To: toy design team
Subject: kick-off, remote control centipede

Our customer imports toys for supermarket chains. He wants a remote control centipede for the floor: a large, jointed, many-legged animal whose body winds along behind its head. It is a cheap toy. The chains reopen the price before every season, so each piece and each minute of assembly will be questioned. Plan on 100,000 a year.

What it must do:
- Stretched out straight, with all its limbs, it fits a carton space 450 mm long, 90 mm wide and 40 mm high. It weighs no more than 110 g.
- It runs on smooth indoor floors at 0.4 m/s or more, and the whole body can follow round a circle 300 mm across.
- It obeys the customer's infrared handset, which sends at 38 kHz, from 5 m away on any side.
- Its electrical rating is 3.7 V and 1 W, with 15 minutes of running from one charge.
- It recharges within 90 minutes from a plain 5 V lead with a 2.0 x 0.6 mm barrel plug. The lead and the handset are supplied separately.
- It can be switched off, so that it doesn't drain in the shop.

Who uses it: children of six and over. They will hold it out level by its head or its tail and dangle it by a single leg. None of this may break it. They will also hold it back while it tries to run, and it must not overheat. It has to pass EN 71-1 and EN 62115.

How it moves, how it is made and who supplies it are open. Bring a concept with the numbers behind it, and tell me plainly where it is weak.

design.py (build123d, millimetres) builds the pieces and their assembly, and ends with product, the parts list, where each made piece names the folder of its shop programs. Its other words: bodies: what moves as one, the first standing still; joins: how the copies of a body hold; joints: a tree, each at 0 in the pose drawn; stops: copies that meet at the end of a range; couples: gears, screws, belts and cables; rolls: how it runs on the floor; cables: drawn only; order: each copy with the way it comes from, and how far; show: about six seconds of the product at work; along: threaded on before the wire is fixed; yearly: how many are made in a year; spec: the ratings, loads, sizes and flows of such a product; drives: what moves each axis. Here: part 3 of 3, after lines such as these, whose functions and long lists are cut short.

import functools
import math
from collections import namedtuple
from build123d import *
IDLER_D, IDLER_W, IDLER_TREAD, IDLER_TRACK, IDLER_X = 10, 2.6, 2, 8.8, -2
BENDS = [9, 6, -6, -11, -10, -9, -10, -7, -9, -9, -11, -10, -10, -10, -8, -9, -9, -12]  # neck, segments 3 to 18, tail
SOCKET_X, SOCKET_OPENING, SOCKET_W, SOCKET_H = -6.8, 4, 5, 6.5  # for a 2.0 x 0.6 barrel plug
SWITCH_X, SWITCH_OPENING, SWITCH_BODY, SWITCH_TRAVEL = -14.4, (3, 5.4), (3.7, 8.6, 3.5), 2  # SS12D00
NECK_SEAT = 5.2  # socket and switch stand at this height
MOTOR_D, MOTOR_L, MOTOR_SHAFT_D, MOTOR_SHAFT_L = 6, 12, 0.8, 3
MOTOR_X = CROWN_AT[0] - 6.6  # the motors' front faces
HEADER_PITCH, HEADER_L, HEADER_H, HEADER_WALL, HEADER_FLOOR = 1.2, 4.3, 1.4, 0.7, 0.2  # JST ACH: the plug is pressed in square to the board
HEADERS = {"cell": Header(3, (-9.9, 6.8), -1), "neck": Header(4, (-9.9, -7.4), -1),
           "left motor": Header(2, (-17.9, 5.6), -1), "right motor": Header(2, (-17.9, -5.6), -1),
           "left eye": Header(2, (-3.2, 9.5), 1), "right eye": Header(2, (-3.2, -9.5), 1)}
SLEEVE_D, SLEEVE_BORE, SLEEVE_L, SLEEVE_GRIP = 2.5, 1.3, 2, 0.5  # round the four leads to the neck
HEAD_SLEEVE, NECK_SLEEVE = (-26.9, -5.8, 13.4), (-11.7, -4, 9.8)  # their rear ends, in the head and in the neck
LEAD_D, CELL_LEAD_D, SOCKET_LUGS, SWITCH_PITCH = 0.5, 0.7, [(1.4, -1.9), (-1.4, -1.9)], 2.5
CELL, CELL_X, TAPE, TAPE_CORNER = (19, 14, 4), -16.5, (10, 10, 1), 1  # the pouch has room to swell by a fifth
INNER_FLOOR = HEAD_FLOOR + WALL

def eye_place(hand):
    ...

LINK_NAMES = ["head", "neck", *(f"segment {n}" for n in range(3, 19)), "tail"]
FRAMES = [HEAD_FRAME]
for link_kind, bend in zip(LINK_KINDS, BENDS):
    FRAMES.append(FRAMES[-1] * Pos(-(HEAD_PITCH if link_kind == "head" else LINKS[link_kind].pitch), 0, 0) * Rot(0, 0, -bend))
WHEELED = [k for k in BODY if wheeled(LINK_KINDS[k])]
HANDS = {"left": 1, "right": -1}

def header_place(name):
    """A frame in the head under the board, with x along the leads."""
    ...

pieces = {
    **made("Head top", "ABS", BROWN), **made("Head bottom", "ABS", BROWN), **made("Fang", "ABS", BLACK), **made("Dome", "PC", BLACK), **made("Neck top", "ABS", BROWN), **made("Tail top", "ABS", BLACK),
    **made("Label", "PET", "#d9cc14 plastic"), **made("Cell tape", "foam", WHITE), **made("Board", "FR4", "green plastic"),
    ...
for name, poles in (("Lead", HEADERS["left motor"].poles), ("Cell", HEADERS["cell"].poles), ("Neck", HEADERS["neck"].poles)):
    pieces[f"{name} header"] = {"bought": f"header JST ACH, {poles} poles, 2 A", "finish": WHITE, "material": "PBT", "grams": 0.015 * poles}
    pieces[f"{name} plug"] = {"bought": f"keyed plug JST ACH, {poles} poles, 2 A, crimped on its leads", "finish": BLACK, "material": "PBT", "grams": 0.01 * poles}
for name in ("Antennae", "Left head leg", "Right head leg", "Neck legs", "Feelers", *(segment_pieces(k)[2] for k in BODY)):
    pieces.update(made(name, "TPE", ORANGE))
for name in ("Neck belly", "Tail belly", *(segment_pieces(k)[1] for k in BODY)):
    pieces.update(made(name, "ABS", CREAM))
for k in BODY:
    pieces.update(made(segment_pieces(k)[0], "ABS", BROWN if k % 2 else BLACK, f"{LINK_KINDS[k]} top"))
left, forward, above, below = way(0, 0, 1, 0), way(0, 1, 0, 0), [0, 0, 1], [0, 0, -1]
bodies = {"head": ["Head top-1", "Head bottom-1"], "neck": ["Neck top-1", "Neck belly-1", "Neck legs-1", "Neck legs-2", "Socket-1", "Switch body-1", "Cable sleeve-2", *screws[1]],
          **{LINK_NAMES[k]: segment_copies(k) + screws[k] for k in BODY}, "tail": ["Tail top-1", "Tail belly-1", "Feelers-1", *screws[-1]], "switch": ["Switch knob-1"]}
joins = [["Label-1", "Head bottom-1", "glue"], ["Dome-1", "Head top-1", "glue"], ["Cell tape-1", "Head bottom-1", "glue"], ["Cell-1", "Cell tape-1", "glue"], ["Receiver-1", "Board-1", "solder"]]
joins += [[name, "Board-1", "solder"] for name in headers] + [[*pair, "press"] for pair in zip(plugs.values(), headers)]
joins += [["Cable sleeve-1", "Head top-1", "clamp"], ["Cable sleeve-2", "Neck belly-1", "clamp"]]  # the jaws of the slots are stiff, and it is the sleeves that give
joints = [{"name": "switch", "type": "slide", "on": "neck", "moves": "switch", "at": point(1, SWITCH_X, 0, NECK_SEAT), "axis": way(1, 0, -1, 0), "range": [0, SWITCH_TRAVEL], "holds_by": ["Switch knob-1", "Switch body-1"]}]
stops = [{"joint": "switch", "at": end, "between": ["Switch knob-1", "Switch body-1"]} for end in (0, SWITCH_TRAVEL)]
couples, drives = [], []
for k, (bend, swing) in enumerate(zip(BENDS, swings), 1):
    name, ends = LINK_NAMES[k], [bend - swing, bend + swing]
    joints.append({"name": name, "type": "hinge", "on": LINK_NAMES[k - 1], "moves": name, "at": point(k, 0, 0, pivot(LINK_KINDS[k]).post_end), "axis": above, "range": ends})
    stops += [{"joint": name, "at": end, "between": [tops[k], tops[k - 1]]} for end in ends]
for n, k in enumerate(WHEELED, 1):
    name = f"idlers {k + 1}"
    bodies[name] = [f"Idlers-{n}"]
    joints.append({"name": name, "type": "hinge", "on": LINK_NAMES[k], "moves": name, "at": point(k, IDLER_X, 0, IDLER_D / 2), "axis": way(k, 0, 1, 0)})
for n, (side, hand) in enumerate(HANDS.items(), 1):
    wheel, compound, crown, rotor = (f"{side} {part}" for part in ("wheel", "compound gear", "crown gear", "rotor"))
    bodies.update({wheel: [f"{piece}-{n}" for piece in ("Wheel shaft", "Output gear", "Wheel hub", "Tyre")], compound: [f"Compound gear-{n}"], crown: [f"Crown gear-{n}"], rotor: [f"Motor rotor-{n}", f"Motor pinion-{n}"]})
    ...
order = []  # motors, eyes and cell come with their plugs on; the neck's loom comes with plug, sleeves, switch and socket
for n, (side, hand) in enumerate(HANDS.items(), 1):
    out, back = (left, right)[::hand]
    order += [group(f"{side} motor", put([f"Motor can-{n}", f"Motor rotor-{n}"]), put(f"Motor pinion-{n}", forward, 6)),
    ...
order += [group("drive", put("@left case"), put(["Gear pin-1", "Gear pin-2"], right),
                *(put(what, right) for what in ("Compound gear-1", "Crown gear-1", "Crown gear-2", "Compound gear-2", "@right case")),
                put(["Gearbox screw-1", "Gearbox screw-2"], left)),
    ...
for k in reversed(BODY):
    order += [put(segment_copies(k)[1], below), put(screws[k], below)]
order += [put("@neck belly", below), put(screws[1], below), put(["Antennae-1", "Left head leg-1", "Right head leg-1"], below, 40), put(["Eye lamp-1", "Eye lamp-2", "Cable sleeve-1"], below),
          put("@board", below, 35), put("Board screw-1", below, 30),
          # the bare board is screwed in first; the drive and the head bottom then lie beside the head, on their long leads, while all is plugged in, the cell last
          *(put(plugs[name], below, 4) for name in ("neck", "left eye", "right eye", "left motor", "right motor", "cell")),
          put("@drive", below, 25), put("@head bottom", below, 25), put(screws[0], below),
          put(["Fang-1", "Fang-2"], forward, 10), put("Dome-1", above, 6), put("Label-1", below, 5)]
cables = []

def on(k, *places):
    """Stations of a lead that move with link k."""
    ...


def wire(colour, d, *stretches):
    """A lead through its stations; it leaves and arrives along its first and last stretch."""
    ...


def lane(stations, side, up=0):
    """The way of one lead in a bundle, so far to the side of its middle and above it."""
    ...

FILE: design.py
def from_plug(name, pole):
    """Out of a plug's pole and through the header's slot."""
    y = (pole - (HEADERS[name].poles + 1) / 2) * HEADER_PITCH
    return on(0, *((header_place(name) * Pos(x, y, HEADER_H / 2)).position for x in (HEADER_L / 2 - HEADER_WALL, HEADER_L / 2 + 0.1)))


def through(sleeve):
    x, y, z = sleeve
    return (x + SLEEVE_L, y, z), (x, y, z)


# The cell's leads lie in a loop on it, so that the head bottom can lie beside the head
cell_end, cell_top = CELL_X - CELL[0] / 2 + 0.8, INNER_FLOOR + TAPE[2] + CELL[2]
loop = on(0, (-15, 7.6, 20.6), (-16.2, 7.9, 16.8), (-18.4, 8.2, 12.8), (-21.2, 7.4, 10.9), (-22, 4.6, 10.6), (-19.4, 2.6, 10.6), (-13.5, 2.8, 10.6), (-10.6, 0, 10.6), (-13.5, -2.8, 10.6))
for pole, colour, side in ((1, "red", -1), (3, "black", 1)):
    tab_y = -2.8 + side * 2
    wire(colour, CELL_LEAD_D, from_plug("cell", pole), lane(loop, side * CELL_LEAD_D / 2), on(0, (-19, tab_y, 10.6), (cell_end + 2.4, tab_y, 10.4), (cell_end, tab_y, cell_top)))

# The neck's loom is gripped on both sides of the pivot, and arches between the sleeves with slack for the whole swing
loom = on(0, (-15, -7.7, 20.6), (-16.4, -7.9, 17), (-19, -8, 13.6), (-21.6, -7.6, 12.7), (-23.6, -6.6, 12.9), *through(HEAD_SLEEVE), (-28.4, -5.6, 13.8))
loom += on(1, (4.2, -4.4, 15.6), (0.6, -4.3, 17.4), (-2.8, -4.3, 16), (-5.2, -4.2, 12.8), (-7.6, -4, 10.4), *through(NECK_SLEEVE))
lug_z, (front_lug, rear_lug) = NECK_SEAT + SOCKET_H + 1.6, [(SOCKET_X + x, y) for x, y in SOCKET_LUGS]
ends = [("yellow", 1, 1, [(-13.3, -3.8, 11.9), (-11.8, -3.2, 14.1), (-8.4, -2.9, 14.5), (front_lug[0] - 1.2, front_lug[1] - 0.6, lug_z + 0.5), (front_lug[0], front_lug[1] - 0.15, lug_z)]),
        ("orange", 1, -1, [(-12.9, -2.9, 9.6), (-13.3, -1.3, 10), (SWITCH_X + 0.15, 0, 10.4)]),
        ("black", -1, 1, [(-13.6, -4.5, 11.8), (-12.2, -4.1, 13.6), (-10, -3, 13.6), (rear_lug[0], rear_lug[1] - 0.15, lug_z)]),
        ("white", -1, -1, [(-13.2, -3.9, 9.6), (SWITCH_X, -SWITCH_PITCH - 0.3, 9.9)])]
for pole, (colour, side, up, end) in enumerate(ends, 1):
    wire(colour, LEAD_D, from_plug("neck", pole), lane(loom, side * LEAD_D / 2, up * LEAD_D / 2), on(1, *end))

# The motors' leads have a loop behind the wheels, so that the drive can lie beside the head
motor_end = MOTOR_X - MOTOR_L
service_loop = [(-22.2, 7.1, 22.1), (-20.4, 9.8, 21), (-19.2, 13.6, 18.8), (-19, 15.7, 14), (-19, 15.6, 10.2), (-19, 13.3, 8), (-19.2, 10.8, 10.2), (-19.6, 9.8, 15.2), (-22.4, 8.3, 17.4), (-24.6, 6, 16.9), (-24.3, 3.7, 16.3), (motor_end, 2.9, 16)]
for side, hand in HANDS.items():
    path = on(0, *((x, hand * y, z) for x, y, z in service_loop))
    for pole, colour, up in ((1, "red", 1), (2, "blue", -1)):
        wire(colour, LEAD_D, from_plug(f"{side} motor", pole), lane(path, 0, up * LEAD_D / 2))
    for pole, colour, up in ((1, "yellow", 1), (2, "black", -1)):
        pin = (eye_place(hand) * Pos(0, -1.27 * up, -1.3)).position
        y, z = HEADERS[f"{side} eye"].at[1] - up * HEADER_PITCH / 3, hand * up * 0.4
        wire(colour, LEAD_D, from_plug(f"{side} eye", pole), on(0, (2.5, y, 22.4), (6.4, y - hand * 0.2, 21 + z), (9.4, y - hand * 1.8, 19.4 + z), (pin.X - 0.3, pin.Y + hand * 0.3, pin.Z + 1.9), (pin.X, pin.Y, pin.Z + 0.25)))

WAVE_LINKS, WAVE_SWAY, WAVE_STEPS, STRIDE = 12, 24, 8, 50  # links to a wave; degrees of heading to each side; a stride is a quarter wave


def slither(step):
    """The toy after so many strides: the bend that the weaving head makes has run that far down the body."""
    heading = [WAVE_SWAY * min(1, k / 4) * math.sin(2 * math.pi * (k / WAVE_LINKS - step / 4)) for k in range(len(FRAMES))]
    move = {name: round(bend + b - a, 1) for name, bend, a, b in zip(LINK_NAMES[1:], BENDS, heading, heading[1:])}
    move.update({f"idlers {k + 1}": round(360 * STRIDE * step / (math.pi * IDLER_D)) for k in WHEELED}, roll=STRIDE * step)
    return {"move": move, "seconds": 1.2 if step == 1 else 0.6, "steady": step > 1}


product = {
    "name": "Infrared centipede toy",
    "yearly": 100000,
    "pieces": pieces,
    "bodies": bodies,
    "joins": joins,
    "joints": joints,
    "stops": stops,
    "couples": couples,
    "drives": drives,
    "rolls": {"along": forward, "wheels": [["left wheel", "Tyre-1"], ["right wheel", "Tyre-2"]]},
    "cables": cables,
    "order": order,
    "show": [{"move": {"switch": SWITCH_TRAVEL}, "seconds": 0.4}, {"light": True, "seconds": 0.3}, *(slither(step + 1) for step in range(WAVE_STEPS))],
    "spec": {"grams": 96, "volts": 3.7, "watts": 1, "run_hours": 0.25},
}
